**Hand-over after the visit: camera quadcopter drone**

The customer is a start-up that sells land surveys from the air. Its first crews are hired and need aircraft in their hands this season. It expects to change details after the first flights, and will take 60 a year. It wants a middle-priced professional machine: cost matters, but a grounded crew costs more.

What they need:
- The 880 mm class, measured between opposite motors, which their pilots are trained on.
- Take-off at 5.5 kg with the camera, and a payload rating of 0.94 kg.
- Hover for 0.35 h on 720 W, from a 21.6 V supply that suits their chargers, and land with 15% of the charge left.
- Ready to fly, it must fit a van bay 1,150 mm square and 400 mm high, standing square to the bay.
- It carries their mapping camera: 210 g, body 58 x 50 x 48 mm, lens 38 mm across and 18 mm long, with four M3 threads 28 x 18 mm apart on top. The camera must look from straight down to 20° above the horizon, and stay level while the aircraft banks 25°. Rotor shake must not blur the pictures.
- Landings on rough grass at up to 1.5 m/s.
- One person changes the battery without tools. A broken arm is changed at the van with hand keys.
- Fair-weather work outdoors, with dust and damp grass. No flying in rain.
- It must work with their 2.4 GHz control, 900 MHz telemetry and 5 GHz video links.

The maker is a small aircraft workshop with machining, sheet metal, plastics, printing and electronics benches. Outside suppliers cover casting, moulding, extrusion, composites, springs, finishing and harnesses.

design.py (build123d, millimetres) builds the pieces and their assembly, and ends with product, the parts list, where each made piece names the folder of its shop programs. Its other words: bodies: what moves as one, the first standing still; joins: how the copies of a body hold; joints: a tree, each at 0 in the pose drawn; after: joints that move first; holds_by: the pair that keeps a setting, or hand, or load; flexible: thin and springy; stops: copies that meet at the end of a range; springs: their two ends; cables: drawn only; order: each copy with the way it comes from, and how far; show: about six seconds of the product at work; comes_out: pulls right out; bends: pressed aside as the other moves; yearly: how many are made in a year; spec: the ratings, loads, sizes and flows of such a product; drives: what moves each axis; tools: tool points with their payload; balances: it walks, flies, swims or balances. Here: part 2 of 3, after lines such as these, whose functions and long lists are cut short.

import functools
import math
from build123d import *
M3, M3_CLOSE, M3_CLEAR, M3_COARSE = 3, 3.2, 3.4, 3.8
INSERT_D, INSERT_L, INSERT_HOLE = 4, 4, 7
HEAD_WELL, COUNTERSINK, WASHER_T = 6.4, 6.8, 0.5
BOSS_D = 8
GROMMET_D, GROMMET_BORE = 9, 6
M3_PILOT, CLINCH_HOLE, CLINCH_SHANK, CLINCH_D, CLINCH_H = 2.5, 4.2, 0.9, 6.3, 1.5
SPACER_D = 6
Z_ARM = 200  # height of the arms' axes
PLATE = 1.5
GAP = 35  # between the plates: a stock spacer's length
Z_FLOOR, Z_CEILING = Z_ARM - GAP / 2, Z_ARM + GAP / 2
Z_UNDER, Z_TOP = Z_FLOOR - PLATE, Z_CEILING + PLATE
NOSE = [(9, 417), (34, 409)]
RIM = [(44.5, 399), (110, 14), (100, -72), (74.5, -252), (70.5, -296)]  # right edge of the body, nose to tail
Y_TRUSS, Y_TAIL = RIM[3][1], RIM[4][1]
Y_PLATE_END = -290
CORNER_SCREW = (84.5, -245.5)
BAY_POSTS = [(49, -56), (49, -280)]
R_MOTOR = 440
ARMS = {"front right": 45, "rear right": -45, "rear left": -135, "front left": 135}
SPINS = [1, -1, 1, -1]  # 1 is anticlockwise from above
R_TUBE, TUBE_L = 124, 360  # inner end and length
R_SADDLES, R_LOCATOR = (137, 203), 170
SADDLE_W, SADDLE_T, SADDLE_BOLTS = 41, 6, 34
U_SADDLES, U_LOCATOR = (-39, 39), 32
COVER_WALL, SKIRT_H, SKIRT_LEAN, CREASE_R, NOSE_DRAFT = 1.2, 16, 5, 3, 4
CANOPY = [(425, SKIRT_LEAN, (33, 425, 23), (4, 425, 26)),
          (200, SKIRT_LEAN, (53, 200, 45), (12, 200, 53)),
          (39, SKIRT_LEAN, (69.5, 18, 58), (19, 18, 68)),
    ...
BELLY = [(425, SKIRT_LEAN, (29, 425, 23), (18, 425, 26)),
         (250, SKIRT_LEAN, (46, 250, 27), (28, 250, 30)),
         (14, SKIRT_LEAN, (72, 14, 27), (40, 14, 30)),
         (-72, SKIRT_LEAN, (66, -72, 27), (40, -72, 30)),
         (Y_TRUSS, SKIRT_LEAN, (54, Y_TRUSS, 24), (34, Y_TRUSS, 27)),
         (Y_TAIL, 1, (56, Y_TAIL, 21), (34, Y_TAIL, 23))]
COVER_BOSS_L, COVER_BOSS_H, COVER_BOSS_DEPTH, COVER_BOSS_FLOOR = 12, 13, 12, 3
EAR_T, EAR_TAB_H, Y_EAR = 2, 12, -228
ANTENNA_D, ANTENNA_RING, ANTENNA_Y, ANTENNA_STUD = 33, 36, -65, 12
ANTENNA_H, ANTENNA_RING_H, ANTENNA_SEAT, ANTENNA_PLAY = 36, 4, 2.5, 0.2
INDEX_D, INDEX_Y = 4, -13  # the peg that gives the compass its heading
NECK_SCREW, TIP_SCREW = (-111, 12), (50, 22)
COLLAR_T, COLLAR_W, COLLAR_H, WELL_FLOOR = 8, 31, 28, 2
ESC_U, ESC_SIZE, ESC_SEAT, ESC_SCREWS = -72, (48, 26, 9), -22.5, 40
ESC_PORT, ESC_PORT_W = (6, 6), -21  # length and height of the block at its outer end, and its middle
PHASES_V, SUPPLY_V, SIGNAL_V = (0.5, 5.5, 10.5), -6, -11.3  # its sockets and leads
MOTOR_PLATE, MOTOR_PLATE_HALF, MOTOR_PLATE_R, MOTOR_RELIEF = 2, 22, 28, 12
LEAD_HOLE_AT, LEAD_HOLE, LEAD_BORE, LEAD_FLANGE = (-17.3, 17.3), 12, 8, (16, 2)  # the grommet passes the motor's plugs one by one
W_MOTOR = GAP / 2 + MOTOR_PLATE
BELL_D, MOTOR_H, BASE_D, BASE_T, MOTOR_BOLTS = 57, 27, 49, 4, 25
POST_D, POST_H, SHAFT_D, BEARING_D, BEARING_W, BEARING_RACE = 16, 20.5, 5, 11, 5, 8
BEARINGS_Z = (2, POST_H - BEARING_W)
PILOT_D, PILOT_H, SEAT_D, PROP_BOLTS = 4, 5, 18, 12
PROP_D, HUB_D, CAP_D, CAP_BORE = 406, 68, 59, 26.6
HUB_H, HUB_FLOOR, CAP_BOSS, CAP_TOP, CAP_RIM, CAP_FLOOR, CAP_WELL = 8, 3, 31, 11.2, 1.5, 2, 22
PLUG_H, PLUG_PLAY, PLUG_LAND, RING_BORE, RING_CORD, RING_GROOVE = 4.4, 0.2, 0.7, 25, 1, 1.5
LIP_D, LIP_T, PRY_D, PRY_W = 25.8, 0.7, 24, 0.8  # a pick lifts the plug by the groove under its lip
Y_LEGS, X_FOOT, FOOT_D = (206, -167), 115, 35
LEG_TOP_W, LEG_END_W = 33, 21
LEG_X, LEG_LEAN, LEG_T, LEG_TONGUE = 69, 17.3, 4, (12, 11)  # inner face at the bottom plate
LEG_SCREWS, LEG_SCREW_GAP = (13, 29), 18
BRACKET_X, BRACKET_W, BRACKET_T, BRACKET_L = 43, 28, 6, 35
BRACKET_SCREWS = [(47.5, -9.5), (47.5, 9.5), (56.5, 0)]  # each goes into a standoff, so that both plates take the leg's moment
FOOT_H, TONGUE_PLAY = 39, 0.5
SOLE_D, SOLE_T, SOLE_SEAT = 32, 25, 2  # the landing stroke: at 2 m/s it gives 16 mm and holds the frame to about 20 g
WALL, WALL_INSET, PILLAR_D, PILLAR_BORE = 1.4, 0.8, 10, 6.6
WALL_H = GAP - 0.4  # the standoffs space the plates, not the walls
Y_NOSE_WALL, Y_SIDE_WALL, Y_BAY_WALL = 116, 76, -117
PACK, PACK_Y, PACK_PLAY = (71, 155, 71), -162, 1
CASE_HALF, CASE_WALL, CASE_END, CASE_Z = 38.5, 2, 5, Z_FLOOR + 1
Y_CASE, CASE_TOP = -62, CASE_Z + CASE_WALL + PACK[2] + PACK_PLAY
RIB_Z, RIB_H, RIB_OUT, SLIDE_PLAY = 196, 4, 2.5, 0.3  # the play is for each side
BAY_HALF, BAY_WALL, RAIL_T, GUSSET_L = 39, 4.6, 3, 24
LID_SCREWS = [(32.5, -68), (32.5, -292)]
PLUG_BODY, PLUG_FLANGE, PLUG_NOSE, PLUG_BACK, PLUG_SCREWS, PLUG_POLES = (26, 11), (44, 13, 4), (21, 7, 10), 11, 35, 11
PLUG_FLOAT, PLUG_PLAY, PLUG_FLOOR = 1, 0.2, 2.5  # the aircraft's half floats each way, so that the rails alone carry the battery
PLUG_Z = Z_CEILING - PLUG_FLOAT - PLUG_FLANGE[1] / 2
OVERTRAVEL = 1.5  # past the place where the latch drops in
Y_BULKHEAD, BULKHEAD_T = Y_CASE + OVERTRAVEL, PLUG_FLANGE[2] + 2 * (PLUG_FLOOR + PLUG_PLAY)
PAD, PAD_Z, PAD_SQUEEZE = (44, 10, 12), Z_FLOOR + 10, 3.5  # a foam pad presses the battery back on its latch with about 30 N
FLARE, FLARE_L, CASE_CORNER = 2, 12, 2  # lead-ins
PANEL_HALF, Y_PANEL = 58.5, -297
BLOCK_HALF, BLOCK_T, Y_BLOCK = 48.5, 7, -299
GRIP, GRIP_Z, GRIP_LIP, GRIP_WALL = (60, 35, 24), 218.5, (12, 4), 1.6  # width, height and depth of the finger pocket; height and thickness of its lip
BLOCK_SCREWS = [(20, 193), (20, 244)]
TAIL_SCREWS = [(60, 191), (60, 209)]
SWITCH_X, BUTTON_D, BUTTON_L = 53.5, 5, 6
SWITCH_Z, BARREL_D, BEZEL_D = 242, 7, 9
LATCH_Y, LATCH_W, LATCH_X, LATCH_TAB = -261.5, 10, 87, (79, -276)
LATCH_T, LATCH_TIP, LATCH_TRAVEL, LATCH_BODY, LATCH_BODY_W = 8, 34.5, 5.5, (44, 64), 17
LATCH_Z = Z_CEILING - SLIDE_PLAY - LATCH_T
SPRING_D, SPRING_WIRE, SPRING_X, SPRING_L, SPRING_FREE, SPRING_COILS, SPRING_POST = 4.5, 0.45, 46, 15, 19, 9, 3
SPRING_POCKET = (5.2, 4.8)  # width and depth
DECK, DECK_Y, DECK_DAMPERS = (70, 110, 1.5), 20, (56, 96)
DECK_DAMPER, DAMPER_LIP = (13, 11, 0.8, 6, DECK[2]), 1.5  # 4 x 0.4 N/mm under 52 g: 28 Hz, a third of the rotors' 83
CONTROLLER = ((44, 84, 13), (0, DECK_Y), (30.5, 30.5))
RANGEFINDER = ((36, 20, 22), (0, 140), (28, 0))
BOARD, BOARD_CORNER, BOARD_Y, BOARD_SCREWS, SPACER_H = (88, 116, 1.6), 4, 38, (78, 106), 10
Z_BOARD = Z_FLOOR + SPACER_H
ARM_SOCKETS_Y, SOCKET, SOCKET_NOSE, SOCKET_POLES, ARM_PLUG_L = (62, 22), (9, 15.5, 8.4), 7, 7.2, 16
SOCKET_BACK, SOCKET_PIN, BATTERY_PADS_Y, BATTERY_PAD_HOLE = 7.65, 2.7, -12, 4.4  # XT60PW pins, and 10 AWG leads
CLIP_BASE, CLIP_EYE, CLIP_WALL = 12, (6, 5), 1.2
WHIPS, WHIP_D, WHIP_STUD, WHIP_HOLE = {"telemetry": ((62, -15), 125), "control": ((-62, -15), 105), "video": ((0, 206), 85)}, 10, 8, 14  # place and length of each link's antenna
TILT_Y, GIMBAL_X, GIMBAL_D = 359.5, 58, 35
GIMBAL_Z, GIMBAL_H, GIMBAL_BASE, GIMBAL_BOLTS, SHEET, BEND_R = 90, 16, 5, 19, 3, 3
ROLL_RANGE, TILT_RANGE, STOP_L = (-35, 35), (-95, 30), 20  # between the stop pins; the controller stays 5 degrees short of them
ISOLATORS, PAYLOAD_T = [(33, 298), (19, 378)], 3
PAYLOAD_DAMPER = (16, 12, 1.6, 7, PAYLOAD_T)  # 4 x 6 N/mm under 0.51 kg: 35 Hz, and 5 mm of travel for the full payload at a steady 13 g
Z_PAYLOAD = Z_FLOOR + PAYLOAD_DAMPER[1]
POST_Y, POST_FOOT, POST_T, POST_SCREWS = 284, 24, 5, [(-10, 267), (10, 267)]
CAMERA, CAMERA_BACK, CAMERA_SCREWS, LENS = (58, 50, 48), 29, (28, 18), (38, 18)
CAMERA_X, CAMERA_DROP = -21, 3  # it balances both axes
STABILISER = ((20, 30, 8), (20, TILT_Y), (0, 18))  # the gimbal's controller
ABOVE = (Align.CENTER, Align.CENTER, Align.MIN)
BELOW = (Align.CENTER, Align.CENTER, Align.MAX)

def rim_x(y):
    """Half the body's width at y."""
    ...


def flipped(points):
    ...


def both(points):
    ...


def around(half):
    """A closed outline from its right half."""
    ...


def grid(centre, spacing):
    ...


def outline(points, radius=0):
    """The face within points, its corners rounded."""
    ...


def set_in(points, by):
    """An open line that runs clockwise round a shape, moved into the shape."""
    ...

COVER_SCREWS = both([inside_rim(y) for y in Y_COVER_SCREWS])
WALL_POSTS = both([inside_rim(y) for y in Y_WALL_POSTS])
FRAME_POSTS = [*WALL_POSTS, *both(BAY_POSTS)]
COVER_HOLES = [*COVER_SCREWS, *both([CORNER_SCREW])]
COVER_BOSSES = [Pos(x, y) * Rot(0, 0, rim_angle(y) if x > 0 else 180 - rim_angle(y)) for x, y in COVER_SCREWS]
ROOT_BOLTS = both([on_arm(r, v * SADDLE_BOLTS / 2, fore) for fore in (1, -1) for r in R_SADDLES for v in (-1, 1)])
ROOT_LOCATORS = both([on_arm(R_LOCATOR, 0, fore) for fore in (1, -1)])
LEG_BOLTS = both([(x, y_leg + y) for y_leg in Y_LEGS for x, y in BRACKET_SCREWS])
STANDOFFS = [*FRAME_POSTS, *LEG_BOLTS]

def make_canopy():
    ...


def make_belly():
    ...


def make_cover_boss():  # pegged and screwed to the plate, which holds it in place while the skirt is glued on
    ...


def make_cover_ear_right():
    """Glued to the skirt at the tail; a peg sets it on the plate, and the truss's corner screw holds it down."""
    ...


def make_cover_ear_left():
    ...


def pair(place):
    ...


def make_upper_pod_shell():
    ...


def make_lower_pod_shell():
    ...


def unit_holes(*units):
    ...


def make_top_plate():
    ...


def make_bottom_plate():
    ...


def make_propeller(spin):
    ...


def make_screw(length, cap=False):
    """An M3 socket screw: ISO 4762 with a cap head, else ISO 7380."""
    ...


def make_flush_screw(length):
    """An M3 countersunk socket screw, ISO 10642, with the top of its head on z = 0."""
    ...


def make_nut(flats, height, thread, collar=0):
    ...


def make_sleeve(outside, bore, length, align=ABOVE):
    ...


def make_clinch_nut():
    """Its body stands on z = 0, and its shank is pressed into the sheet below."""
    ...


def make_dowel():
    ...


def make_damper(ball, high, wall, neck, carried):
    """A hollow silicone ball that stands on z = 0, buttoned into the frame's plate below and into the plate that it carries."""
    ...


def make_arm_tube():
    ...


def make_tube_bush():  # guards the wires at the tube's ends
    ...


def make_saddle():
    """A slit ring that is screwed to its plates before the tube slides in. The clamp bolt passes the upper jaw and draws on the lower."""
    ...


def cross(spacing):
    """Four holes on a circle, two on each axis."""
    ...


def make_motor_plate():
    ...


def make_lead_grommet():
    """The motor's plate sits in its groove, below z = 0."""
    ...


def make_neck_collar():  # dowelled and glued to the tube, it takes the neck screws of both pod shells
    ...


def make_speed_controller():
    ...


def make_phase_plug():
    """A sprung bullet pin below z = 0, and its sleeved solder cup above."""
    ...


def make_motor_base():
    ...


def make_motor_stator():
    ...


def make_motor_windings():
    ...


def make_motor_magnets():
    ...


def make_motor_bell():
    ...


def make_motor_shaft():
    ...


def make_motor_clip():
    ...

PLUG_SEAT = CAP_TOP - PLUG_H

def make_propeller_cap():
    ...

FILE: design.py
def make_cap_plug():
    r, high, lip = (CAP_BORE - PLUG_PLAY) / 2, PLUG_LAND + RING_GROOVE, PLUG_H - LIP_T
    with BuildPart() as plug:
        with BuildSketch(Plane.XZ):
            add(outline([(0, 0), (r - 0.3, 0), (r, 0.3), (r, PLUG_LAND), (RING_BORE / 2, PLUG_LAND), (RING_BORE / 2, high), (r, high), (r, lip - PRY_W), (PRY_D / 2, lip - PRY_W), (PRY_D / 2, lip),
                         (LIP_D / 2, lip), (LIP_D / 2, PLUG_H - 0.2), (LIP_D / 2 - 0.2, PLUG_H), (0, PLUG_H)]))
        revolve(axis=Axis.Z)
    return plug.part


def make_plug_ring():
    with BuildPart() as ring:
        Torus((RING_BORE + RING_CORD) / 2, RING_CORD / 2)
    return ring.part


# Legs: a leg's own x runs down it from the bottom plate, and its z points outward

LEAN = math.radians(LEG_LEAN)
LEG_START = 2.5
LEG_SHOULDER = round((Z_UNDER - FOOT_H - 1) / math.cos(LEAN), 1)
LEG_END = LEG_SHOULDER + LEG_TONGUE[1]
LEG_HOLES = [(s, y * LEG_SCREW_GAP / 2) for s in LEG_SCREWS for y in (-1, 1)]
ON_BRACKET = Rot(0, 90 - LEG_LEAN, 0)
LEG_EDGE = 0.8


def make_leg():
    side = [(LEG_START, LEG_TOP_W / 2), (LEG_SHOULDER - 3, LEG_END_W / 2), (LEG_SHOULDER + 1, LEG_TONGUE[0] / 2), (LEG_END, LEG_TONGUE[0] / 2)]
    with BuildPart() as leg:
        with BuildSketch():
            add(outline([*side, *((s, -y) for s, y in side[::-1])], 3.2))
        extrude(amount=LEG_T)
        chamfer(leg.edges().group_by(Axis.Z)[-1], LEG_EDGE)
        with Locations(*LEG_HOLES):
            Cylinder(M3_CLEAR / 2, LEG_T, align=ABOVE, mode=Mode.SUBTRACT)
    return leg.part


def make_leg_bracket():
    on_leg = lambda s, t: (s * math.sin(LEAN) + t * math.cos(LEAN), t * math.sin(LEAN) - s * math.cos(LEAN))
    throat = (BRACKET_T * (math.tan(LEAN) - 1 / math.cos(LEAN)), -BRACKET_T)
    with BuildPart() as bracket:
        with BuildSketch(Plane.XZ) as profile:
            add(outline([(BRACKET_X - LEG_X, 0), (0, 0), on_leg(BRACKET_L, 0), on_leg(BRACKET_L, -BRACKET_T), throat, (BRACKET_X - LEG_X, -BRACKET_T)]))
            corners = profile.vertices().sort_by_distance((*throat, 0))
            fillet(corners[0], 5.5)
        extrude(amount=BRACKET_W / 2, both=True)
        with Locations(*((x - LEG_X, y) for x, y in BRACKET_SCREWS)):
            Cylinder(M3_CLEAR / 2, BRACKET_T + 1, align=BELOW, mode=Mode.SUBTRACT)
        with Locations(*(ON_BRACKET * Pos(*hole) for hole in LEG_HOLES)):
            Cylinder(M3 / 2, BRACKET_T + 1, align=BELOW, mode=Mode.SUBTRACT)
    return bracket.part


def make_foot():
    r, seat = FOOT_D / 2, SOLE_D / 2 + 0.2
    with BuildPart() as foot:
        with BuildSketch(Plane.XZ) as profile:
            add(outline([(0, SOLE_T), (seat, SOLE_T), (seat, SOLE_T - SOLE_SEAT), (r, SOLE_T - SOLE_SEAT), (r, FOOT_H), (0, FOOT_H)]))
            fillet(profile.vertices().sort_by_distance((r, FOOT_H, 0))[0], 3)
        revolve(axis=Axis.Z)
        with Locations(Pos(LEG_X - X_FOOT, 0, Z_UNDER) * ON_BRACKET * Pos(LEG_END, 0, LEG_T / 2)):
            Box(LEG_TONGUE[1] + 4, LEG_TONGUE[0] + TONGUE_PLAY, LEG_T + TONGUE_PLAY, align=(Align.MAX, Align.CENTER, Align.CENTER), mode=Mode.SUBTRACT)
    return foot.part


def make_sole():
    with BuildPart() as sole:
        Cylinder(SOLE_D / 2, SOLE_T, align=ABOVE)
    return sole.part


# Walls between the plates

def wall_strip(line):
    """The plan of a wall that runs along the body's edge."""
    return outline([*set_in(line, WALL_INSET), *set_in(line, WALL_INSET + WALL)[::-1]])


def pillars(places):
    """The plan of the sleeves round the standoffs, and of the bores: for those, and for the inserts that take the covers' screws."""
    with BuildSketch() as sleeves:
        with Locations(*(place for place in places if place not in COVER_HOLES)):
            Circle(PILLAR_D / 2)
    with BuildSketch() as bores:
        for place in places:
            with Locations(place):
                Circle((INSERT_D if place in COVER_HOLES else PILLAR_BORE) / 2)
    return sleeves.sketch, bores.sketch


def make_wall(line, places):
    """It is lowered over its standoffs; only the pillars of the covers' screws reach the top plate."""
    sleeves, bores = pillars(places)
    with BuildPart() as wall:
        with BuildSketch():
            add([wall_strip(line), sleeves])
        extrude(amount=WALL_H)
        with Locations(*(place for place in places if place in COVER_HOLES)):
            Cylinder(PILLAR_D / 2, GAP, align=ABOVE)
        extrude(bores, amount=GAP, mode=Mode.SUBTRACT)
    return wall.part


def make_nose_wall():
    half = [*NOSE, RIM[0], (rim_x(Y_NOSE_WALL), Y_NOSE_WALL)]
    with BuildPart() as wall:
        add(make_wall([*flipped(half)[::-1], *half], [p for p in (*COVER_SCREWS, *WALL_POSTS) if p[1] > Y_NOSE_WALL]))
        with BuildSketch(Plane.XZ.offset(-NOSE[1][1] + 3)):  # air inlets
            with Locations(*((x, GAP / 2 + z) for x in (-21, 21) for z in (-8, 0, 8))):
                SlotOverall(16, 3.5)
        extrude(amount=-15, mode=Mode.SUBTRACT)
    return wall.part


def make_side_wall_right():
    line = [(rim_x(Y_SIDE_WALL), Y_SIDE_WALL), RIM[1], RIM[2]]
    return make_wall(line, [p for p in (*COVER_SCREWS, *WALL_POSTS) if p[0] > 0 and p[1] < Y_SIDE_WALL])


def make_side_wall_left():
    with BuildPart() as wall:
        add(mirror(make_side_wall_right(), Plane.YZ, mode=Mode.PRIVATE))
    return wall.part


def facing_aft(x, y, z):
    """A place whose z points to the tail."""
    return Pos(x, y, z) * Rot(90, 0, 0)


def facing_forward(x, y, z):
    """A place whose z points to the nose."""
    return Pos(x, y, z) * Rot(-90, 0, 0)


def latch_channel():
    """The latch's room in plan, with a stop at each end of its wide part."""
    near, far, narrow, wide = LATCH_BODY[0], LATCH_BODY[1] + LATCH_TRAVEL, LATCH_W / 2 + SLIDE_PLAY, LATCH_BODY_W / 2 + SLIDE_PLAY
    side = [(BAY_HALF - 1, narrow), (near - 1.2, narrow), (near, narrow + 1.2), (near, wide), (far, wide), (far, narrow + 1.2), (far + 1.2, narrow), (LATCH_X, narrow)]
    return outline([*((x, LATCH_Y + y) for x, y in side), *((x, LATCH_Y - y) for x, y in side[::-1])])


def make_battery_bay():
    """Two grooved rails, the bulkhead with the battery's socket, the rear flanks and the latch's housing, as it stands in the aircraft."""
    back, outer, groove, low, high = BAY_HALF + RAIL_T, BAY_HALF + BAY_WALL, CASE_HALF + RIB_OUT + SLIDE_PLAY, RIB_Z, RIB_Z + RIB_H + 2 * SLIDE_PLAY
    rail = [(BAY_HALF, Z_FLOOR), (back, Z_FLOOR), (back, low - 4), (outer, low - 2), (outer, high + 2), (back, high + 4), (back, Z_CEILING), (BAY_HALF, Z_CEILING),
            (BAY_HALF, high), (groove, high), (groove, low), (BAY_HALF, low)]
    edge = lambda y: (rim_x(y) - WALL_INSET - WALL / 2, y)
    flank = [(rim_x(Y_BAY_WALL), Y_BAY_WALL), RIM[3], (rim_x(Y_PLATE_END), Y_PLATE_END)]
    tie = lambda y0, y1: [(groove + 0.5, y0), edge(y0), edge(y1), (groove + 0.5, y1)]
    sleeves, bores = pillars([*BAY_POSTS, CORNER_SCREW])
    web = (edge(CORNER_SCREW[1])[0], CORNER_SCREW[0])
    bulkhead = [(0, Y_BULKHEAD), (BAY_POSTS[0][0], Y_BULKHEAD), (BAY_POSTS[0][0], Y_BULKHEAD + BULKHEAD_T), (0, Y_BULKHEAD + BULKHEAD_T)]
    gusset = [(BAY_HALF, Y_BULKHEAD), (BAY_POSTS[0][0], Y_BULKHEAD), (back, Y_BULKHEAD - GUSSET_L), (BAY_HALF, Y_BULKHEAD - GUSSET_L)]
    with BuildPart() as bay:
        with BuildSketch(Plane.XZ.offset(-Y_BULKHEAD)):
            add(outline(rail))
        extrude(amount=Y_BULKHEAD - Y_PLATE_END)
        with BuildSketch(Plane.XY.offset(Z_FLOOR)):
            add([wall_strip(flank), outline(tie(Y_BAY_WALL - 0.5, Y_BAY_WALL - 0.5 - WALL))])
            with Locations((sum(web) / 2, CORNER_SCREW[1])):
                Rectangle(web[1] - web[0], 2 * WALL)
        extrude(amount=WALL_H)
        with BuildSketch(Plane.XY.offset(Z_FLOOR)):  # the plates grip it at its ends
            add([sleeves, outline(bulkhead), outline(gusset), outline(tie(Y_PLATE_END + INSERT_HOLE, Y_PLATE_END))])
            with Locations(CORNER_SCREW):
                Circle(PILLAR_D / 2)
        extrude(amount=GAP)
        extrude(Pos(0, 0, Z_FLOOR) * bores, amount=GAP, mode=Mode.SUBTRACT)
        with BuildSketch(Plane.YZ.offset(BAY_HALF - 1)):  # the groove, flared at its mouth
            add(outline([(Y_PLATE_END, low - FLARE), (Y_PLATE_END + FLARE_L, low), (Y_BULKHEAD, low), (Y_BULKHEAD, high), (Y_PLATE_END + FLARE_L, high), (Y_PLATE_END, high + FLARE)]))
        extrude(amount=groove - BAY_HALF + 1, mode=Mode.SUBTRACT)
        with BuildSketch(Plane(facing_forward(BAY_HALF - 9, Y_BULKHEAD, Z_ARM))):  # for cooling air
            RectangleRounded(10, 22, 4)
        extrude(amount=BULKHEAD_T, mode=Mode.SUBTRACT)
        mirror(about=Plane.YZ)
        with BuildSketch(Plane.XY.offset(LATCH_Z - 2)):
            add(outline([(BAY_HALF, LATCH_Y + 11), edge(LATCH_Y + 11), edge(LATCH_Y - 11), (BAY_HALF, LATCH_Y - 11)]))
        extrude(amount=Z_CEILING - LATCH_Z + 2)
        with BuildSketch(Plane.XY.offset(LATCH_Z - 0.1)):
            add(latch_channel())
        extrude(amount=GAP, mode=Mode.SUBTRACT)
        with Locations((SPRING_X + SPRING_L + SPRING_POST / 2, LATCH_Y, LATCH_Z - 0.1)):
            Box(SPRING_POST, SPRING_D, SPRING_D, align=ABOVE)
        for (wide, tall, *_), long in ((PLUG_BODY, BULKHEAD_T), (PLUG_FLANGE, PLUG_FLANGE[2] + 2 * PLUG_PLAY)):  # the socket's slot, which the top plate closes
            with Locations((0, Y_BULKHEAD + BULKHEAD_T / 2, PLUG_Z - tall / 2 - PLUG_FLOAT)):
                Box(wide + 2 * PLUG_FLOAT, long, GAP, align=ABOVE, mode=Mode.SUBTRACT)
        with Locations(facing_forward(0, Y_BULKHEAD, PAD_Z)):
            Box(PAD[0] + 0.6, PAD[1] + 0.6, PAD[2] - PAD_SQUEEZE - OVERTRAVEL, align=ABOVE, mode=Mode.SUBTRACT)
        with Locations(*(facing_aft(x, Y_PLATE_END, z) for x, z in both(TAIL_SCREWS))):
            Cylinder(INSERT_D / 2, INSERT_HOLE, align=BELOW, mode=Mode.SUBTRACT)
    return bay.part


def make_battery_pad():
    with BuildPart() as pad:
        with BuildSketch():
            RectangleRounded(*PAD[:2], 1)
        extrude(amount=PAD[2])
    return pad.part


def make_latch():
    near, far, narrow, wide = *LATCH_BODY, LATCH_W / 2, LATCH_BODY_W / 2
    tab = LATCH_TAB[1] - LATCH_Y
    plan = [(LATCH_TIP, narrow), (near, narrow), (near, wide), (far, wide), (far, narrow), (74, narrow), (76, narrow + 2), (LATCH_X, 0), (LATCH_X, tab), (LATCH_TAB[0], tab),
            (LATCH_TAB[0], -narrow), (far, -narrow), (far, -wide), (near, -wide), (near, -narrow), (LATCH_TIP + 6, -narrow), (LATCH_TIP, narrow - 3)]
    with BuildPart() as latch:
        with BuildSketch() as profile:
            add(outline(plan))
            fillet([v for v in profile.vertices() if abs(abs(v.Y) - narrow) < 0.01 and v.X > near - 0.01], 1.6)
        extrude(amount=LATCH_T)
        with BuildSketch():  # the spring's pocket, relieved at its seat
            with Locations((SPRING_X, 0)):
                RectangleRounded(SPRING_L + SPRING_POST + 2, SPRING_POCKET[0], 1.6, align=(Align.MIN, Align.CENTER))
                RectangleRounded(3.4, SPRING_POCKET[0] + 3.4, 1.6, align=(Align.MIN, Align.CENTER))
        extrude(amount=SPRING_POCKET[1], mode=Mode.SUBTRACT)
    return latch.part


def tail_line(stations, z, way):
    """The right half of a cover's open tail, a little inside its wall."""
    y, lean, deck, spine = stations[-1]
    line = set_in([(0, spine[2]), (spine[0], spine[2]), (deck[0], deck[2]), (rim_x(y) - lean, SKIRT_H), (rim_x(y), 0)], COVER_WALL + 0.5)[1:]
    return [*((x, z + way * h) for x, h in line[:-1]), (line[-1][0], z - way * 0.2), (rim_x(y), z - way * 0.2)]


def battery_opening(play, sill):
    wide, rib = CASE_HALF + play, CASE_HALF + RIB_OUT + play
    return outline(around([(wide, CASE_TOP + CASE_WALL + play), (wide, RIB_Z + RIB_H + play), (rib, RIB_Z + RIB_H + play), (rib, RIB_Z - play), (wide, RIB_Z - play), (wide, CASE_Z - sill)]))


TAIL_POCKET, TAIL_FLOOR = 4, 4


def make_tail_frame():
    """Closes the open tails of canopy and belly round the battery, as it stands in the aircraft."""
    with BuildPart() as frame:
        with BuildSketch(Plane.XZ.offset(-Y_PLATE_END)):
            add(outline(around([*tail_line(CANOPY, Z_TOP, 1), *tail_line(BELLY, Z_UNDER, -1)[::-1]])))
        extrude(amount=Y_PLATE_END - Y_TAIL)
        with BuildSketch(Plane.XZ.offset(-Y_TAIL)):
            add(outline(around([(PANEL_HALF - 4, Z_TOP + 44), (PANEL_HALF, Z_TOP + 40), (PANEL_HALF, Z_UNDER - 10), (PANEL_HALF - 7, Z_UNDER - 17)])))
        extrude(amount=Y_TAIL - Y_PANEL)
        for y, flare in ((Y_PLATE_END, 0), (Y_PANEL + FLARE, 0), (Y_PANEL, FLARE - 0.5)):  # the battery's opening, chamfered; its sill lies just under the running height
            with BuildSketch(Plane.XZ.offset(-y)):
                add(battery_opening(1 + flare, 0.5 + flare))
        loft(ruled=True, mode=Mode.SUBTRACT)
        with BuildSketch(Plane.XZ.offset(-Y_PLATE_END)):  # pockets
            with Locations(*both([(SWITCH_X, SWITCH_Z - 3)])):
                RectangleRounded(22, 40, 3)
            with Locations((0, Z_UNDER - 7)):
                RectangleRounded(100, 14, 3)
        extrude(amount=TAIL_POCKET, mode=Mode.SUBTRACT)
        with Locations(*(facing_aft(x, Y_PANEL, z) for x, z in both([(SWITCH_X, SWITCH_Z)]))):
            Cylinder(BARREL_D / 2 + 0.25, 10, align=BELOW, mode=Mode.SUBTRACT)
        with Locations(*(facing_aft(x, Y_PLATE_END, z) for x, z in both(TAIL_SCREWS))):
            Cylinder(M3_CLEAR / 2, 10, align=ABOVE, mode=Mode.SUBTRACT)
            with Locations((0, 0, TAIL_FLOOR)):
                Cylinder(HEAD_WELL / 2, 10, align=ABOVE, mode=Mode.SUBTRACT)
    return frame.part


BARREL_L = 18


def make_panel_unit(proud):
    """The safety switch or the status lamp: a bezel on a threaded barrel, with a button or a lens."""
    with BuildPart() as unit:
        Cylinder(BARREL_D / 2, BARREL_L, align=BELOW)
        Cylinder(BEZEL_D / 2, 0.5, align=ABOVE)
        Cylinder(BUTTON_D / 2, proud, align=ABOVE)
        fillet(unit.edges().group_by(Axis.Z)[-1], 0.2)
    return unit.part


# Battery, as it lies in the aircraft

LID_PAD = 2


def make_battery_case():
    length, inside, middle = Y_CASE - Y_BLOCK, CASE_HALF - CASE_WALL, (Y_CASE + Y_BLOCK) / 2
    with BuildPart() as case:
        with BuildSketch(Plane.XY.offset(CASE_Z)) as plan:
            with Locations((0, middle)):
                Rectangle(2 * CASE_HALF, length)
            chamfer(plan.vertices().group_by(Axis.Y)[-1], CASE_CORNER)
        extrude(amount=CASE_TOP - CASE_Z)
        with BuildSketch(Plane.YZ):  # the lower front edge rides up the sill
            add(outline([(Y_CASE, CASE_Z), (Y_CASE, CASE_Z + 1.5), (Y_CASE - 2.5, CASE_Z)]))
        extrude(amount=CASE_HALF, both=True, mode=Mode.SUBTRACT)
        for y, out, taper in ((Y_CASE - CASE_CORNER - 1, 0.3, 1.2), (Y_CASE - FLARE_L, RIB_OUT, 0), (Y_BLOCK, RIB_OUT, 0)):  # the ribs, pointed both ways
            with BuildSketch(Plane.XZ.offset(-y)):
                add(outline(around([(CASE_HALF + out, RIB_Z + RIB_H - taper), (CASE_HALF + out, RIB_Z + taper)])))
        loft(ruled=True)
        with Locations((0, middle, CASE_Z + CASE_WALL)):
            Box(2 * inside, length - 2 * CASE_WALL, PACK[2] + PACK_PLAY, align=ABOVE, mode=Mode.SUBTRACT)
        with BuildSketch(Plane.XY.offset(CASE_Z + CASE_WALL)):  # the pack's front stops
            with Locations(*grid((0, PACK_Y + PACK[1] / 2 + 1.6), (2 * inside - 8, 0))):
                Rectangle(8, 2)
        extrude(amount=PACK[2] - 12)
        with Locations(*((x, y, CASE_TOP - LID_PAD) for x, y in both(LID_SCREWS))):
            Box(BOSS_D, BOSS_D, 9, align=BELOW)
            Cylinder(INSERT_D / 2, INSERT_HOLE, align=BELOW, mode=Mode.SUBTRACT)
        with Locations((0, Y_CASE - CASE_WALL, CASE_Z + CASE_WALL)):  # the front wall is thicker behind the plug and the pad
            Box(2 * inside, CASE_END - CASE_WALL, Z_TOP - CASE_Z, align=(Align.CENTER, Align.MAX, Align.MIN))
        with BuildSketch(Plane(facing_aft(0, Y_CASE, PLUG_Z))):
            RectangleRounded(PLUG_BODY[0] + 2 * PLUG_PLAY, PLUG_BODY[1] + 2 * PLUG_PLAY, 1)
            with Locations(*grid((0, 0), (PLUG_SCREWS, 0))):
                Circle(M3_CLEAR / 2)
        extrude(amount=CASE_END, mode=Mode.SUBTRACT)
        with Locations(*(facing_aft(x, Y_CASE, PLUG_Z) for x, _ in grid((0, 0), (PLUG_SCREWS, 0)))):
            Cylinder(HEAD_WELL / 2, CASE_END - PLUG_FLOOR, align=ABOVE, mode=Mode.SUBTRACT)
        with BuildSketch(Plane(facing_forward(0, Y_BLOCK, GRIP_Z))):  # the tail block's finger pocket reaches in here
            RectangleRounded(*(size + 2 * (GRIP_WALL + SLIDE_PLAY) for size in GRIP[:2]), 4 + GRIP_WALL)
        extrude(amount=CASE_WALL, mode=Mode.SUBTRACT)
        with Locations(*(facing_forward(x, Y_BLOCK, z) for x, z in both(BLOCK_SCREWS))):
            Cylinder(BOSS_D / 2, INSERT_HOLE, align=ABOVE)
            Cylinder(INSERT_D / 2, INSERT_HOLE, align=ABOVE, mode=Mode.SUBTRACT)
        with Locations((CASE_HALF, LATCH_Y, LATCH_Z + LATCH_T / 2)):  # the latch's notch, in a pad; its forward wall bears on the latch
            Box(6.5, LATCH_W + 10, LATCH_T + 6, align=(Align.MAX, Align.CENTER, Align.CENTER))
            with Locations((0, -OVERTRAVEL / 2)):
                Box(2 * (CASE_HALF - LATCH_TIP + 0.8), LATCH_W + OVERTRAVEL, LATCH_T + 2, mode=Mode.SUBTRACT)
        with BuildSketch(Plane.YZ):  # cooling windows
            with Locations(*((PACK_Y + y, Z_TOP + 16) for y in (-50, 0, 50))):
                RectangleRounded(42, 26, 5)
        extrude(amount=CASE_HALF, both=True, mode=Mode.SUBTRACT)
        with BuildSketch(Plane.XY.offset(CASE_Z)):
            with Locations(*((0, PACK_Y + y) for y in (-50, 0, 50))):
                RectangleRounded(36, 42, 5)
        extrude(amount=CASE_WALL, mode=Mode.SUBTRACT)
    return case.part


def make_battery_lid():
    with BuildPart() as lid:
        with BuildSketch() as plan:
            with Locations((0, (Y_CASE + Y_BLOCK) / 2)):
                Rectangle(2 * CASE_HALF, Y_CASE - Y_BLOCK)
            chamfer(plan.vertices().group_by(Axis.Y)[-1], CASE_CORNER)
            with Locations(*((0, PACK_Y + y) for y in (-50, 0, 50))):
                RectangleRounded(36, 42, 5, mode=Mode.SUBTRACT)
        extrude(amount=CASE_WALL)
        with Locations((0, PACK_Y - PACK[1] / 2 - 0.6)):  # the pack's rear stop
            Box(PACK[0] - 16, 3, 14, align=(Align.CENTER, Align.MAX, Align.MAX))
        with Locations(*both(LID_SCREWS)):
            Box(BOSS_D - 0.8, BOSS_D - 0.8, LID_PAD, align=BELOW)
            Cylinder(M3_COARSE / 2, 10, mode=Mode.SUBTRACT)
            Cylinder(HEAD_WELL / 2 + 0.1, CASE_WALL, align=ABOVE, mode=Mode.SUBTRACT)
    return lid.part


BLOCK_FLOOR = 4


def make_tail_block():
    """The battery's end. Three fingers go into its pocket and hook up behind the lip."""
    low, high = CASE_Z - 3, CASE_TOP + CASE_WALL + 3
    with BuildPart() as block:
        for y, inset in ((Y_BLOCK, 0), (Y_BLOCK - BLOCK_T, BLOCK_T)):
            with BuildSketch(Plane.XZ.offset(-y)):
                add(outline(around([(BLOCK_HALF - inset, high - inset), (BLOCK_HALF - inset, low + inset)]), 3))
        loft()
        with BuildSketch(Plane(facing_forward(0, Y_BLOCK, GRIP_Z))):
            RectangleRounded(GRIP[0] + 2 * GRIP_WALL, GRIP[1] + 2 * GRIP_WALL, 4 + GRIP_WALL)
        extrude(amount=GRIP[2] + GRIP_WALL - BLOCK_T)
        with BuildSketch(Plane(facing_forward(0, Y_BLOCK - BLOCK_T + GRIP_LIP[1], GRIP_Z))):
            RectangleRounded(*GRIP[:2], 4)
        extrude(amount=GRIP[2] - GRIP_LIP[1], mode=Mode.SUBTRACT)
        with BuildSketch(Plane(facing_forward(0, Y_BLOCK - BLOCK_T, GRIP_Z - GRIP_LIP[0] / 2))):
            RectangleRounded(GRIP[0], GRIP[1] - GRIP_LIP[0], 4)
        extrude(amount=GRIP_LIP[1], mode=Mode.SUBTRACT)
        with Locations(*(facing_aft(x, Y_BLOCK, z) for x, z in both(BLOCK_SCREWS))):
            Cylinder(M3_CLEAR / 2, BLOCK_T, align=ABOVE, mode=Mode.SUBTRACT)
            with Locations((0, 0, BLOCK_FLOOR)):
                Cylinder(HEAD_WELL / 2, BLOCK_T, align=ABOVE, mode=Mode.SUBTRACT)
    return block.part


def make_battery_pack():
    """Two blocks of nine cells, end to end, in shrink film. Its maker fits the plug."""
    cell = PACK[0] / 3
    with BuildPart() as pack:
        with BuildSketch(Plane.XZ):
            with GridLocations(cell, cell, 3, 3):
                Circle(cell / 2 - 0.6)
            Rectangle(PACK[0] - 12, PACK[2] - 12)
        extrude(amount=PACK[1] / 2, both=True)
        for y in (-PACK[1] / 2, -3, PACK[1] / 2 - 6):
            with BuildSketch(Plane.XZ.offset(y)):
                RectangleRounded(PACK[0], PACK[2], cell / 2 - 1)
            extrude(amount=6)
    return pack.part


def make_battery_connector(male):
    """Half of the anti-spark connector, with its flange on z = 0 and its body passing through the wall below.
    The aircraft's half has the tapered nose; the battery's has a funnel, and two nuts in its flange."""
    face, play = PLUG_FLOOR + PLUG_PLAY if male else CASE_END, 0 if male else 0.3
    with BuildPart() as half:
        with BuildSketch():
            RectangleRounded(*PLUG_FLANGE[:2], 1)
            if not male:
                with Locations(*grid((0, 0), (PLUG_SCREWS, 0))):
                    Circle(M3 / 2, mode=Mode.SUBTRACT)
        extrude(amount=PLUG_FLANGE[2])
        with BuildSketch(Plane.XY.offset(-face)):
            RectangleRounded(*PLUG_BODY, 1)
        extrude(amount=face + PLUG_BACK - 4)
        with Locations(*grid((0, 0), (PLUG_POLES, 0))):
            Cylinder(3, PLUG_BACK, align=ABOVE)
        with BuildSketch(Plane.XY.offset(-face)) as nose:
            Rectangle(PLUG_NOSE[0] + play, PLUG_NOSE[1] + play)
            chamfer(nose.vertices().group_by(Axis.X)[0], 2)  # the key
        extrude(amount=-PLUG_NOSE[2] if male else PLUG_NOSE[2] + 0.5, mode=Mode.ADD if male else Mode.SUBTRACT)
        front = half.faces().sort_by(Axis.Z)[0]
        chamfer((front.outer_wire() if male else front.inner_wires()[0]).edges(), 1.2)
    return half.part


# Avionics

UNIT_THREAD = 5.5


def make_unit(unit, sockets=(), fins=0):
    """A cased unit that stands on z = 0, tapped from below. A socket is the way that it faces, and its place along that side."""
    (wide, long, high), _, spacing = unit
    with BuildPart() as case:
        with BuildSketch():
            RectangleRounded(wide, long, 3)
        extrude(amount=high)
        chamfer(case.edges().group_by(Axis.Z)[-1], 1)
        with Locations(*grid((0, 0), spacing)):
            Cylinder(M3 / 2, UNIT_THREAD, align=ABOVE, mode=Mode.SUBTRACT)
        for way, at in sockets:
            with Locations(Pos(0, 0, high / 2) * Rot(0, 0, way) * Pos((long if way % 180 else wide) / 2, at)):
                Box(4, 8, 4.5)
        if fins:
            with Locations((0, 0, high)):
                with GridLocations((wide - 14) / (fins - 1), 0, fins, 1):
                    Box(3, long - 12, 7, align=BELOW, mode=Mode.SUBTRACT)
    return case.part


def make_rangefinder():
    with BuildPart() as unit:
        add(make_unit(RANGEFINDER, [(-90, 0)]))
        with Locations(*((x, 0, RANGEFINDER[0][2]) for x in (-7.5, 7.5))):
            Cylinder(6.5, 7, align=ABOVE)
    return unit.part

def make_avionics_deck():
    with BuildPart() as deck:
        with BuildSketch():
            waist, corner = CONTROLLER[0][0] / 2 + 3, (DECK[0] / 2, DECK[1] / 2)
            side = [corner, (corner[0], corner[1] - 16), (waist, corner[1] - 28), (waist, 28 - corner[1]), (corner[0], 16 - corner[1]), (corner[0], -corner[1])]
            add(outline(around(side), 5))
            RectangleRounded(18, 64, 4, mode=Mode.SUBTRACT)
            with Locations(*grid((0, 0), DECK_DAMPERS)):
                Circle(DECK_DAMPER[3] / 2, mode=Mode.SUBTRACT)
            with Locations(*grid((0, 0), CONTROLLER[2])):
                Circle(M3_CLEAR / 2, mode=Mode.SUBTRACT)
        extrude(amount=DECK[2])
    return deck.part


ANTENNA_THREAD = 8


def make_antenna():
    with BuildPart() as antenna:
        Cylinder(ANTENNA_D / 2, ANTENNA_H, align=ABOVE)
        fillet(antenna.edges().group_by(Axis.Z)[-1], 2)
        Cylinder(ANTENNA_RING / 2, ANTENNA_RING_H, align=ABOVE)
        Cylinder(ANTENNA_STUD / 2, ANTENNA_THREAD, align=BELOW)
        with Locations((0, INDEX_Y)):
            Cylinder((INDEX_D - ANTENNA_PLAY) / 2, COVER_WALL + 2, align=BELOW)
    return antenna.part


def make_antenna_seat():  # spreads the antenna's load into the canopy's crown
    with BuildPart() as seat:
        add(make_sleeve(ANTENNA_RING, ANTENNA_STUD + 0.6, ANTENNA_SEAT, BELOW))
        with Locations((0, INDEX_Y)):
            Cylinder(INDEX_D / 2 + 0.25, ANTENNA_SEAT, align=BELOW, mode=Mode.SUBTRACT)
    return seat.part


def make_whip(link):
    """A link's antenna. It hangs below z = 0, clear of the frame, and its lead leaves through the threaded stud."""
    with BuildPart() as whip:
        Cylinder(WHIP_D / 2 - 1, WHIPS[link][1], align=BELOW)
        fillet(whip.edges().group_by(Axis.Z)[0], 3)
        Cylinder(WHIP_D / 2, 36, align=BELOW)
        Cylinder(BARREL_D / 2, WHIP_STUD, align=ABOVE)
    return whip.part


def make_cable_clip():
    """An adhesive base with a gated eye; the lead runs along y."""
    with BuildPart() as clip:
        with BuildSketch():
            RectangleRounded(CLIP_BASE, CLIP_BASE, 1.5)
        extrude(amount=CLIP_WALL)
        with BuildSketch(Plane.XZ):
            with Locations((0, CLIP_WALL + CLIP_EYE[1] / 2)):
                RectangleRounded(CLIP_EYE[0] + 2 * CLIP_WALL, CLIP_EYE[1] + 2 * CLIP_WALL - 0.2, 2)
                RectangleRounded(*CLIP_EYE, 1, mode=Mode.SUBTRACT)
            with Locations((0, CLIP_WALL + CLIP_EYE[1])):
                Rectangle(0.8, 3 * CLIP_WALL, mode=Mode.SUBTRACT)
        extrude(amount=2, both=True)
    return clip.part


def make_power_board():
    with BuildPart() as board:
        with BuildSketch():
            RectangleRounded(*BOARD[:2], BOARD_CORNER)
            with Locations(*grid((0, 0), BOARD_SCREWS)):
                Circle(M3_CLOSE / 2, mode=Mode.SUBTRACT)
            with Locations(*grid((0, BATTERY_PADS_Y - BOARD_Y), (PLUG_POLES, 0))):
                Circle(BATTERY_PAD_HOLE / 2, mode=Mode.SUBTRACT)
            with Locations(*(pin for y in ARM_SOCKETS_Y for pin in grid((0, y - BOARD_Y), (BOARD[0] - 2 * SOCKET_BACK, SOCKET_POLES)))):
                Circle(SOCKET_PIN / 2, mode=Mode.SUBTRACT)
        extrude(amount=BOARD[2])
    return board.part


def keyed(play):
    """The section of an XT60 connector's nose."""
    with BuildSketch() as section:
        Rectangle(SOCKET[1] - 2 + play, SOCKET[2] - 2 + play)
        chamfer(section.vertices().group_by(Axis.X)[0], 2)
    return section.sketch


def make_arm_socket():
    """An XT60 socket that lies on the board, its nose standing out from the board's edge, x = 0."""
    with BuildPart() as socket:
        Box(*SOCKET, align=(Align.MAX, Align.CENTER, Align.CENTER))
        with BuildSketch(Plane.YZ):
            add(keyed(0))
        extrude(amount=SOCKET_NOSE)
    return socket.part


def make_arm_plug():
    with BuildPart() as plug:
        Box(ARM_PLUG_L, SOCKET[1], SOCKET[2] - 0.2, align=(Align.MIN, Align.CENTER, Align.CENTER))
        with BuildSketch(Plane.YZ):
            add(keyed(-0.04))
        extrude(amount=SOCKET_NOSE + 0.3, mode=Mode.SUBTRACT)
    return plug.part


# Gimbal

GIMBAL_BORE, GIMBAL_THREAD, GIMBAL_SOCKET, TAB_R = 5, 4, 3, 1.5
Y_ARM = POST_Y + GIMBAL_H
X_CRADLE = GIMBAL_X - SHEET - GIMBAL_H
Z_SHELF = GIMBAL_Z - CAMERA_DROP + CAMERA[2] / 2

# The roll pin stands above its axis and meets the arm's upper edge; the tilt pin stands behind its axis, and meets the cradle's rear edge or its lug
ROLL_STOP_R, TILT_STOP_R = ((GIMBAL_D + SPACER_D) / 2 / math.cos(math.radians(angle)) for angle in (ROLL_RANGE[1], TILT_RANGE[1]))
LUG_Y, LUG_L, LUG_W = SPACER_D / 2 - TILT_STOP_R * math.cos(math.radians(TILT_RANGE[0])), 27, 7


def make_payload_plate():
    """It rests on its dampers between the frame's plates, and can't pass the window under it."""
    (x0, y0), (x1, y1) = ISOLATORS
    with BuildPart() as plate:
        with BuildSketch():
            add(outline(around([(x1 + 7, y1 + 8), (x0 + 9, y0 - 3), (GIMBAL_D / 2, POST_Y - POST_FOOT)]), 5))
            add(outline(around([(x1 - 7, y1 - 6), (x0 - 9, y0), (10, POST_Y + 2)]), 5), mode=Mode.SUBTRACT)
            with Locations(*both(ISOLATORS)):
                Circle(PAYLOAD_DAMPER[3] / 2, mode=Mode.SUBTRACT)
            with Locations(*POST_SCREWS):
                Circle(CLINCH_HOLE / 2, mode=Mode.SUBTRACT)
        extrude(amount=PAYLOAD_T)
    return plate.part


def make_angle(first, second, round_end, holes, tab=(), pins=(), sheet=SHEET):
    """A strip bent once. Its first leg lies on z = 0 with a motor's holes about the origin, and reaches first along x; it may have
    a tab, and holes for stop pins. The second stands up to the height second, with holes at (y, z)."""
    r, bend = GIMBAL_D / 2, max(BEND_R, sheet)
    with BuildPart() as angle:
        with BuildSketch(Plane.XZ) as section:
            add(outline([(-r, 0), (first, 0), (first, second), (first - sheet, second), (first - sheet, sheet), (-r, sheet)]))
            fillet(section.vertices().sort_by_distance((first, 0, 0))[0], bend + sheet)
            fillet(section.vertices().sort_by_distance((first - sheet, sheet, 0))[0], bend)
        extrude(amount=r, both=True)
        with BuildSketch():
            with Locations((-r, 0)):
                Rectangle(2 * r, 3 * r)
            Circle(r, mode=Mode.SUBTRACT)
        extrude(amount=sheet, mode=Mode.SUBTRACT)
        if tab:
            with BuildSketch():
                add(outline(tab, TAB_R))
            extrude(amount=sheet)
        with BuildSketch():
            with Locations(*cross(GIMBAL_BOLTS), *pins):
                Circle(M3_CLEAR / 2)
            Circle(GROMMET_D / 2)
        extrude(amount=sheet, mode=Mode.SUBTRACT)
        with BuildSketch(Plane.YZ.offset(first - sheet)):
            if round_end:
                with Locations((0, second)):
                    Rectangle(3 * r, 2 * r)
                with Locations((0, second - r)):
                    Circle(r, mode=Mode.SUBTRACT)
                    Circle(GROMMET_D / 2)
            with Locations(*holes):
                Circle(M3_CLEAR / 2)
        extrude(amount=sheet, mode=Mode.SUBTRACT)
    return angle.part


SQUARE_END = [(x, y * GIMBAL_D / 2) for x, y in ((-GIMBAL_D / 2, -1), (3, -1), (3, 1), (-GIMBAL_D / 2, 1))]
LUG = [(-LUG_L, LUG_Y), (3, LUG_Y), (3, LUG_Y + LUG_W), (-LUG_L, LUG_Y + LUG_W)]
POST = (Z_PAYLOAD - GIMBAL_Z, POST_FOOT, False, [(x, POST_Y - y) for x, y in POST_SCREWS], (), [(ROLL_STOP_R, 0)], POST_T)
GIMBAL_ARM = (GIMBAL_X, TILT_Y - Y_ARM + GIMBAL_D / 2, True, [(y, TILT_Y - Y_ARM + z) for y, z in (*cross(GIMBAL_BOLTS), (0, -TILT_STOP_R))], SQUARE_END)
CRADLE = (Z_SHELF + SHEET - GIMBAL_Z, X_CRADLE - CAMERA_X + CAMERA_SCREWS[0] / 2 + 6, False,
          [(y - TILT_Y, X_CRADLE - x) for x, y in (*grid((CAMERA_X, TILT_Y), CAMERA_SCREWS), *unit_holes(STABILISER))], LUG)


def make_gimbal_post():
    return make_angle(*POST)


def make_gimbal_arm():
    """The tilt motor's screws lie flush in its outer face."""
    reach, _, _, holes, _ = GIMBAL_ARM
    with BuildPart() as arm:
        add(make_angle(*GIMBAL_ARM))
        with Locations(Plane.YZ.offset(reach)):
            with Locations(*holes):
                CounterSinkHole(M3_CLEAR / 2, COUNTERSINK / 2, SHEET, 90)
    return arm.part


def make_camera_cradle():
    return make_angle(*CRADLE)


def make_grommet():
    """Its flange bears on z = 0, and its sleeve lines the hole below."""
    with BuildPart() as grommet:
        Cylinder(GROMMET_D / 2 + 0.04, SHEET - 0.3, align=BELOW)
        Cylinder(GROMMET_D / 2 + 1.2, 1, align=ABOVE)
        Cylinder(GROMMET_BORE / 2, 2 * SHEET, mode=Mode.SUBTRACT)
    return grommet.part


def make_gimbal_stator():
    """A socket on each side leads to its driver and its slip ring."""
    with BuildPart() as stator:
        Cylinder(GIMBAL_D / 2, GIMBAL_BASE, align=ABOVE)
        Box(GIMBAL_D + 2 * GIMBAL_SOCKET, 8, GIMBAL_BASE, align=ABOVE)
        Cylinder(GIMBAL_D / 2 - 3.3, GIMBAL_H - GIMBAL_THREAD - 0.8, align=ABOVE)
        Cylinder(GIMBAL_BORE / 2 + 1.55, GIMBAL_H, align=ABOVE, mode=Mode.SUBTRACT)
        with Locations(*cross(GIMBAL_BOLTS)):
            Cylinder(M3 / 2, GIMBAL_THREAD, align=ABOVE, mode=Mode.SUBTRACT)
    return stator.part


def make_gimbal_rotor():
    r, lid, shaft = GIMBAL_D / 2, GIMBAL_H - GIMBAL_THREAD - 0.5, GIMBAL_BORE / 2 + 1.5
    with BuildPart() as rotor:
        with BuildSketch(Plane.XZ):
            add(outline([(GIMBAL_BORE / 2, 0.5), (shaft, 0.5), (shaft, lid), (r - 3, lid), (r - 3, GIMBAL_BASE + 0.4), (r, GIMBAL_BASE + 0.4), (r, GIMBAL_H - 1), (r - 1, GIMBAL_H), (GIMBAL_BORE / 2, GIMBAL_H)]))
        revolve(axis=Axis.Z)
        with Locations(*((x, y, GIMBAL_H) for x, y in cross(GIMBAL_BOLTS))):
            Cylinder(M3 / 2, GIMBAL_THREAD, align=BELOW, mode=Mode.SUBTRACT)
    return rotor.part


def make_camera():
    """It hangs left of the roll axis, against the weight of the gimbal's arm, and below the tilt axis, against that of the cradle."""
    front = CAMERA[1] - CAMERA_BACK
    with BuildPart() as camera:
        with BuildSketch(Plane.XZ.offset(CAMERA_BACK)):
            RectangleRounded(CAMERA[0], CAMERA[2], 6)
        extrude(amount=-CAMERA[1])
        chamfer(camera.edges().group_by(Axis.Y)[0] + camera.edges().group_by(Axis.Y)[-1], 2)
        with Locations(facing_forward(0, front, 0)):
            Cylinder(LENS[0] / 2, LENS[1], align=ABOVE)
            with Locations((0, 0, LENS[1])):
                Cone(LENS[0] / 2 - 7, LENS[0] / 2 - 2, 4, align=BELOW, mode=Mode.SUBTRACT)
        with Locations((CAMERA[0] / 2, 0, -CAMERA[2] / 4)):  # its socket
            Box(4, 8, 4.5)
        with Locations(*((x, y, CAMERA[2] / 2) for x, y in grid((0, 0), CAMERA_SCREWS))):
            Cylinder(M3 / 2, UNIT_THREAD, align=BELOW, mode=Mode.SUBTRACT)
    return camera.part


# Places

FLIP = Rot(180, 0, 0)
ACROSS = Plane.YZ.location
ARM_PLACES = [Pos(0, 0, Z_ARM) * Rot(0, 0, angle) for angle in ARMS.values()]
PODS = [arm * Pos(R_MOTOR, 0, 0) for arm in ARM_PLACES]
ROOT_SADDLES = [arm * Pos(r, 0, 0) * Rot(0, 0, 180 * (angle % 180 < 90)) for arm, angle in zip(ARM_PLACES, ARMS.values()) for r in R_SADDLES]  # each slit faces the waist, where its bolt lies outside the covers
POD_SADDLES = [pod * Pos(u, 0, 0) for pod in PODS for u in U_SADDLES]
U_PORT = ESC_U + ESC_SIZE[0] / 2 + ESC_PORT[0]
MOTORS = [pod * Pos(0, 0, W_MOTOR) for pod in PODS]
ROTORS = [Pos(motor.position) for motor in MOTORS]
SEATS = [rotor * Pos(0, 0, MOTOR_H) for rotor in ROTORS]
LEGS = [Pos(0, y, 0) * Rot(0, 0, turn) for y in Y_LEGS for turn in (0, 180)]
BRACKETS = [leg * Pos(LEG_X, 0, Z_UNDER) for leg in LEGS]
ON_CANOPY, ON_BELLY = Pos(0, 0, Z_TOP), Pos(0, 0, Z_UNDER) * Rot(0, 180, 0)
Z_ANTENNA = Z_TOP + max(spine[2] for *_, spine in CANOPY)
Z_DECK = Z_TOP + DECK_DAMPER[1]
Z_CONTROLLER, Y_CONTROLLER = Z_DECK + DECK[2] + CONTROLLER[0][2] / 2, [DECK_Y + end * (CONTROLLER[0][1] / 2 + 2) for end in (-1, 1)]  # its sockets
Z_PARTS = Z_BOARD + BOARD[2]
SOCKETS = [Pos(0, y, Z_PARTS + SOCKET[2] / 2) * Rot(0, 0, turn) * Pos(BOARD[0] / 2, 0) for y, turn in zip((*ARM_SOCKETS_Y, *ARM_SOCKETS_Y[::-1]), (0, 0, 180, 180))]
BAY_SOCKET = facing_forward(0, Y_BULKHEAD + PLUG_FLOOR + PLUG_PLAY, PLUG_Z)
CASE_PLUG = facing_aft(0, Y_CASE - CASE_END, PLUG_Z)
PANEL_UNITS = [facing_aft(x, Y_PANEL, z) for x, z in both([(SWITCH_X, SWITCH_Z)])]
ROLL_MOTOR = facing_forward(0, POST_Y, GIMBAL_Z)
TILT_MOTOR = Pos(GIMBAL_X - SHEET, TILT_Y, GIMBAL_Z) * Rot(0, -90, 0)
SPRING_Z = LATCH_Z - 0.1 + SPRING_D / 2


def at(points, z):
    return [Pos(x, y, z) for x, y in points]


def under(points, z):
    return [Pos(x, y, z) * FLIP for x, y in points]


def each(places, within):
    return [place * inner for place in places for inner in within]


if __name__ == "__main__":
    m3x5, m3x6, m3x8, m3x10 = (make_screw(length) for length in (5, 6, 8, 10))
    flush_m3x6, flush_m3x8 = make_flush_screw(6), make_flush_screw(8)
    cap_m3x8, cap_m3x10, cap_m3x12, bolt = (make_screw(length, True) for length in (8, 10, 12, 25))
    clinch_nut, insert, washer, dowel = make_clinch_nut(), make_sleeve(INSERT_D, M3, INSERT_L, BELOW), make_sleeve(7, M3_CLOSE, WASHER_T), make_dowel()
    standoff, spacer, stop_pin = (make_sleeve(SPACER_D, M3, length) for length in (GAP, SPACER_H, STOP_L))
    deck_damper, payload_damper, boss = make_damper(*DECK_DAMPER), make_damper(*PAYLOAD_DAMPER), make_cover_boss()
    ear_right, ear_left = make_cover_ear_right(), make_cover_ear_left()
    tube, bush, saddle, motor_plate, collar = make_arm_tube(), make_tube_bush(), make_saddle(), make_motor_plate(), make_neck_collar()
    upper_shell, lower_shell, speed_controller, phase_plug, lead_grommet = make_upper_pod_shell(), make_lower_pod_shell(), make_speed_controller(), make_phase_plug(), make_lead_grommet()
    base, stator, windings, magnets, bell, shaft, clip = make_motor_base(), make_motor_stator(), make_motor_windings(), make_motor_magnets(), make_motor_bell(), make_motor_shaft(), make_motor_clip()
    outer_ring, inner_ring = make_sleeve(BEARING_D, BEARING_RACE + 0.05, BEARING_W), make_sleeve(BEARING_RACE - 0.05, SHAFT_D, BEARING_W)
    anticlockwise, clockwise, cap, plug, ring = make_propeller(1), make_propeller(-1), make_propeller_cap(), make_cap_plug(), make_plug_ring()
    leg, bracket, foot, sole = make_leg(), make_leg_bracket(), make_foot(), make_sole()
    arm_socket, arm_plug, panel_nut, cable_clip = make_arm_socket(), make_arm_plug(), make_nut(10, 2, BARREL_D), make_cable_clip()
    gimbal_stator, gimbal_rotor, grommet = make_gimbal_stator(), make_gimbal_rotor(), make_grommet()
    slit_side, solid_side = [(0, SADDLE_BOLTS / 2)], [(0, -SADDLE_BOLTS / 2)]
    saddle_tops = lambda side: [*each(POD_SADDLES, at(side, W_MOTOR)), *each(ROOT_SADDLES, at(side, GAP / 2 + PLATE))]
    stop_pins = [facing_forward(0, POST_Y, GIMBAL_Z + ROLL_STOP_R), TILT_MOTOR * Pos(0, -TILT_STOP_R)]
    collar_holes = lambda w: [*at(pair(NECK_SCREW), w), *under(pair(NECK_SCREW), -w)]
    stator_screws, rotor_screws = under(cross(GIMBAL_BOLTS), -SHEET), at(cross(GIMBAL_BOLTS), GIMBAL_H + SHEET)
    assembly = Compound(children=[
        Pos(0, 0, Z_UNDER) * make_bottom_plate(),  # Bottom plate-1
        Pos(0, 0, Z_CEILING) * make_top_plate(),  # Top plate-1
        *[p * standoff for p in at(STANDOFFS, Z_FLOOR)],  # Standoff
        *[p * m3x8 for p in (*under([*FRAME_POSTS, *ROOT_BOLTS], Z_UNDER), *at(STANDOFFS, Z_TOP))],  # Frame screw, thread lock
        Pos(0, 0, Z_FLOOR) * make_nose_wall(),  # Nose wall-1
        Pos(0, 0, Z_FLOOR) * make_side_wall_right(),  # Side wall right-1
        Pos(0, 0, Z_FLOOR) * make_side_wall_left(),  # Side wall left-1
        Pos(0, 0, 0) * make_battery_bay(),  # Battery bay-1
        *[p * insert for p in (*at(COVER_HOLES, Z_CEILING), *under(COVER_HOLES, Z_FLOOR))],  # Wall insert

        ON_CANOPY * make_canopy(),  # Canopy-1
        ON_BELLY * make_belly(),  # Belly cover-1
        *[p * boss for p in each([ON_CANOPY, ON_BELLY], COVER_BOSSES)],  # Cover boss
        *[p * ear_right for p in (ON_CANOPY, ON_BELLY)],  # Cover ear right
        *[p * ear_left for p in (ON_CANOPY, ON_BELLY)],  # Cover ear left
        *[p * cap_m3x10 for p in each([ON_CANOPY, ON_BELLY], [*at(COVER_SCREWS, COVER_BOSS_FLOOR), *at(both([CORNER_SCREW]), EAR_T)])],  # Cover screw, nylon patch
        Pos(0, ANTENNA_Y, Z_ANTENNA) * make_antenna(),  # Satellite antenna-1
        Pos(0, ANTENNA_Y, Z_ANTENNA - COVER_WALL) * make_antenna_seat(),  # Antenna seat-1
        Pos(0, ANTENNA_Y, Z_ANTENNA - COVER_WALL - ANTENNA_SEAT) * FLIP * make_nut(14, 2, ANTENNA_STUD),  # Antenna nut, thread lock-1

        *[p * Pos(R_TUBE, 0, 0) * tube for p in ARM_PLACES],  # Arm tube
        *[p * bush for p in each(ARM_PLACES, [Pos(R_TUBE, 0, 0) * Rot(0, 90, 0), Pos(R_TUBE + TUBE_L, 0, 0) * Rot(0, -90, 0)])],  # Tube bush
        *[p * ACROSS * saddle for p in (*POD_SADDLES, *ROOT_SADDLES)],  # Saddle
        *[p * cap_m3x8 for p in saddle_tops(solid_side)],  # Saddle screw, thread lock
        *[p * bolt for p in saddle_tops(slit_side)],  # Clamp bolt, thread lock
        *[p * m3x8 for p in (*each(PODS, at([(U_LOCATOR, 0)], W_MOTOR)), *at(ROOT_LOCATORS, Z_TOP))],  # Locating screw, thread lock
        *[p * clinch_nut for p in (*each(PODS, under([(U_LOCATOR, 0)], GAP / 2)), *under(ROOT_LOCATORS, Z_CEILING))],  # Glued nut
        *[p * clinch_nut for p in at(POST_SCREWS, Z_PAYLOAD + PAYLOAD_T)],  # Clinch nut
        *[p * Pos(0, 0, GAP / 2) * motor_plate for p in PODS],  # Motor plate
        *[p * Pos(NECK_SCREW[0], 0, 0) * collar for p in PODS],  # Neck collar
        *[p * facing_aft(NECK_SCREW[0], COLLAR_W / 2, 0) * dowel for p in PODS],  # Collar dowel
        *[p * upper_shell for p in PODS],  # Upper pod shell
        *[p * lower_shell for p in PODS],  # Lower pod shell
        *[p * insert for p in each(PODS, [*collar_holes(COLLAR_H / 2), *at(pair(TIP_SCREW), GAP / 2)])],  # Pod insert
        *[p * m3x6 for p in each(PODS, collar_holes(COLLAR_H / 2 + WELL_FLOOR))],  # Neck screw, nylon patch
        *[p * m3x8 for p in each(PODS, at(pair(TIP_SCREW), W_MOTOR + WELL_FLOOR))],  # Tip screw, nylon patch
        *[p * Pos(ESC_U, 0, ESC_SEAT) * speed_controller for p in PODS],  # Speed controller
        *[p * m3x6 for p in each(PODS, under(grid((ESC_U, 0), (ESC_SCREWS, 0)), ESC_SEAT - WELL_FLOOR))],  # Controller screw, thread lock
        *[p * Pos(U_PORT, v, ESC_PORT_W) * Rot(0, 90, 0) * phase_plug for p in PODS for v in PHASES_V],  # Phase plug
        *[p * lead_grommet for p in each(PODS, at([LEAD_HOLE_AT], W_MOTOR))],  # Lead grommet

        *[p * base for p in MOTORS],  # Motor base
        *[p * stator for p in MOTORS],  # Motor stator
        *[p * windings for p in MOTORS],  # Motor windings
        *[p * outer_ring for p in each(MOTORS, [Pos(0, 0, z) for z in BEARINGS_Z])],  # Motor bearing outer ring
        *[p * inner_ring for p in each(ROTORS, [Pos(0, 0, z) for z in BEARINGS_Z])],  # Motor bearing inner ring
        *[p * bell for p in ROTORS],  # Motor bell
        *[p * magnets for p in ROTORS],  # Motor magnets
        *[p * shaft for p in ROTORS],  # Motor shaft
        *[p * Pos(0, 0, BEARINGS_Z[0]) * clip for p in ROTORS],  # Motor clip
        *[p * m3x5 for p in each(MOTORS, under(cross(MOTOR_BOLTS), -MOTOR_PLATE))],  # Motor screw, thread lock
        *[p * anticlockwise for p, spin in zip(SEATS, SPINS) if spin > 0],  # Propeller anticlockwise
        *[p * clockwise for p, spin in zip(SEATS, SPINS) if spin < 0],  # Propeller clockwise
        *[p * cap for p in SEATS],  # Propeller cap
        *[p * m3x10 for p in each(SEATS, at(grid((0, 0), (PROP_BOLTS, 0)), HUB_FLOOR + CAP_FLOOR))],  # Propeller screw, thread lock
        *[p * Pos(0, 0, PLUG_SEAT) * plug for p in SEATS],  # Cap plug
        *[p * Pos(0, 0, PLUG_SEAT + PLUG_LAND + RING_GROOVE / 2) * ring for p in SEATS],  # Plug O-ring

        *[p * bracket for p in BRACKETS],  # Leg bracket
        *[p * cap_m3x12 for p in under(LEG_BOLTS, Z_UNDER - BRACKET_T)],  # Bracket screw, thread lock
        *[p * ON_BRACKET * leg for p in BRACKETS],  # Leg
        *[p * washer for p in each([p * ON_BRACKET for p in BRACKETS], at(LEG_HOLES, LEG_T))],  # Leg washer
        *[p * cap_m3x10 for p in each([p * ON_BRACKET for p in BRACKETS], at(LEG_HOLES, LEG_T + WASHER_T))],  # Leg screw, thread lock
        *[p * Pos(X_FOOT, 0, 0) * foot for p in LEGS],  # Foot
        *[p * Pos(X_FOOT, 0, 0) * sole for p in LEGS],  # Sole

        Pos(0, 0, 0) * make_tail_frame(),  # Tail frame-1
        *[facing_aft(x, Y_PLATE_END, z) * insert for x, z in both(TAIL_SCREWS)],  # Tail insert
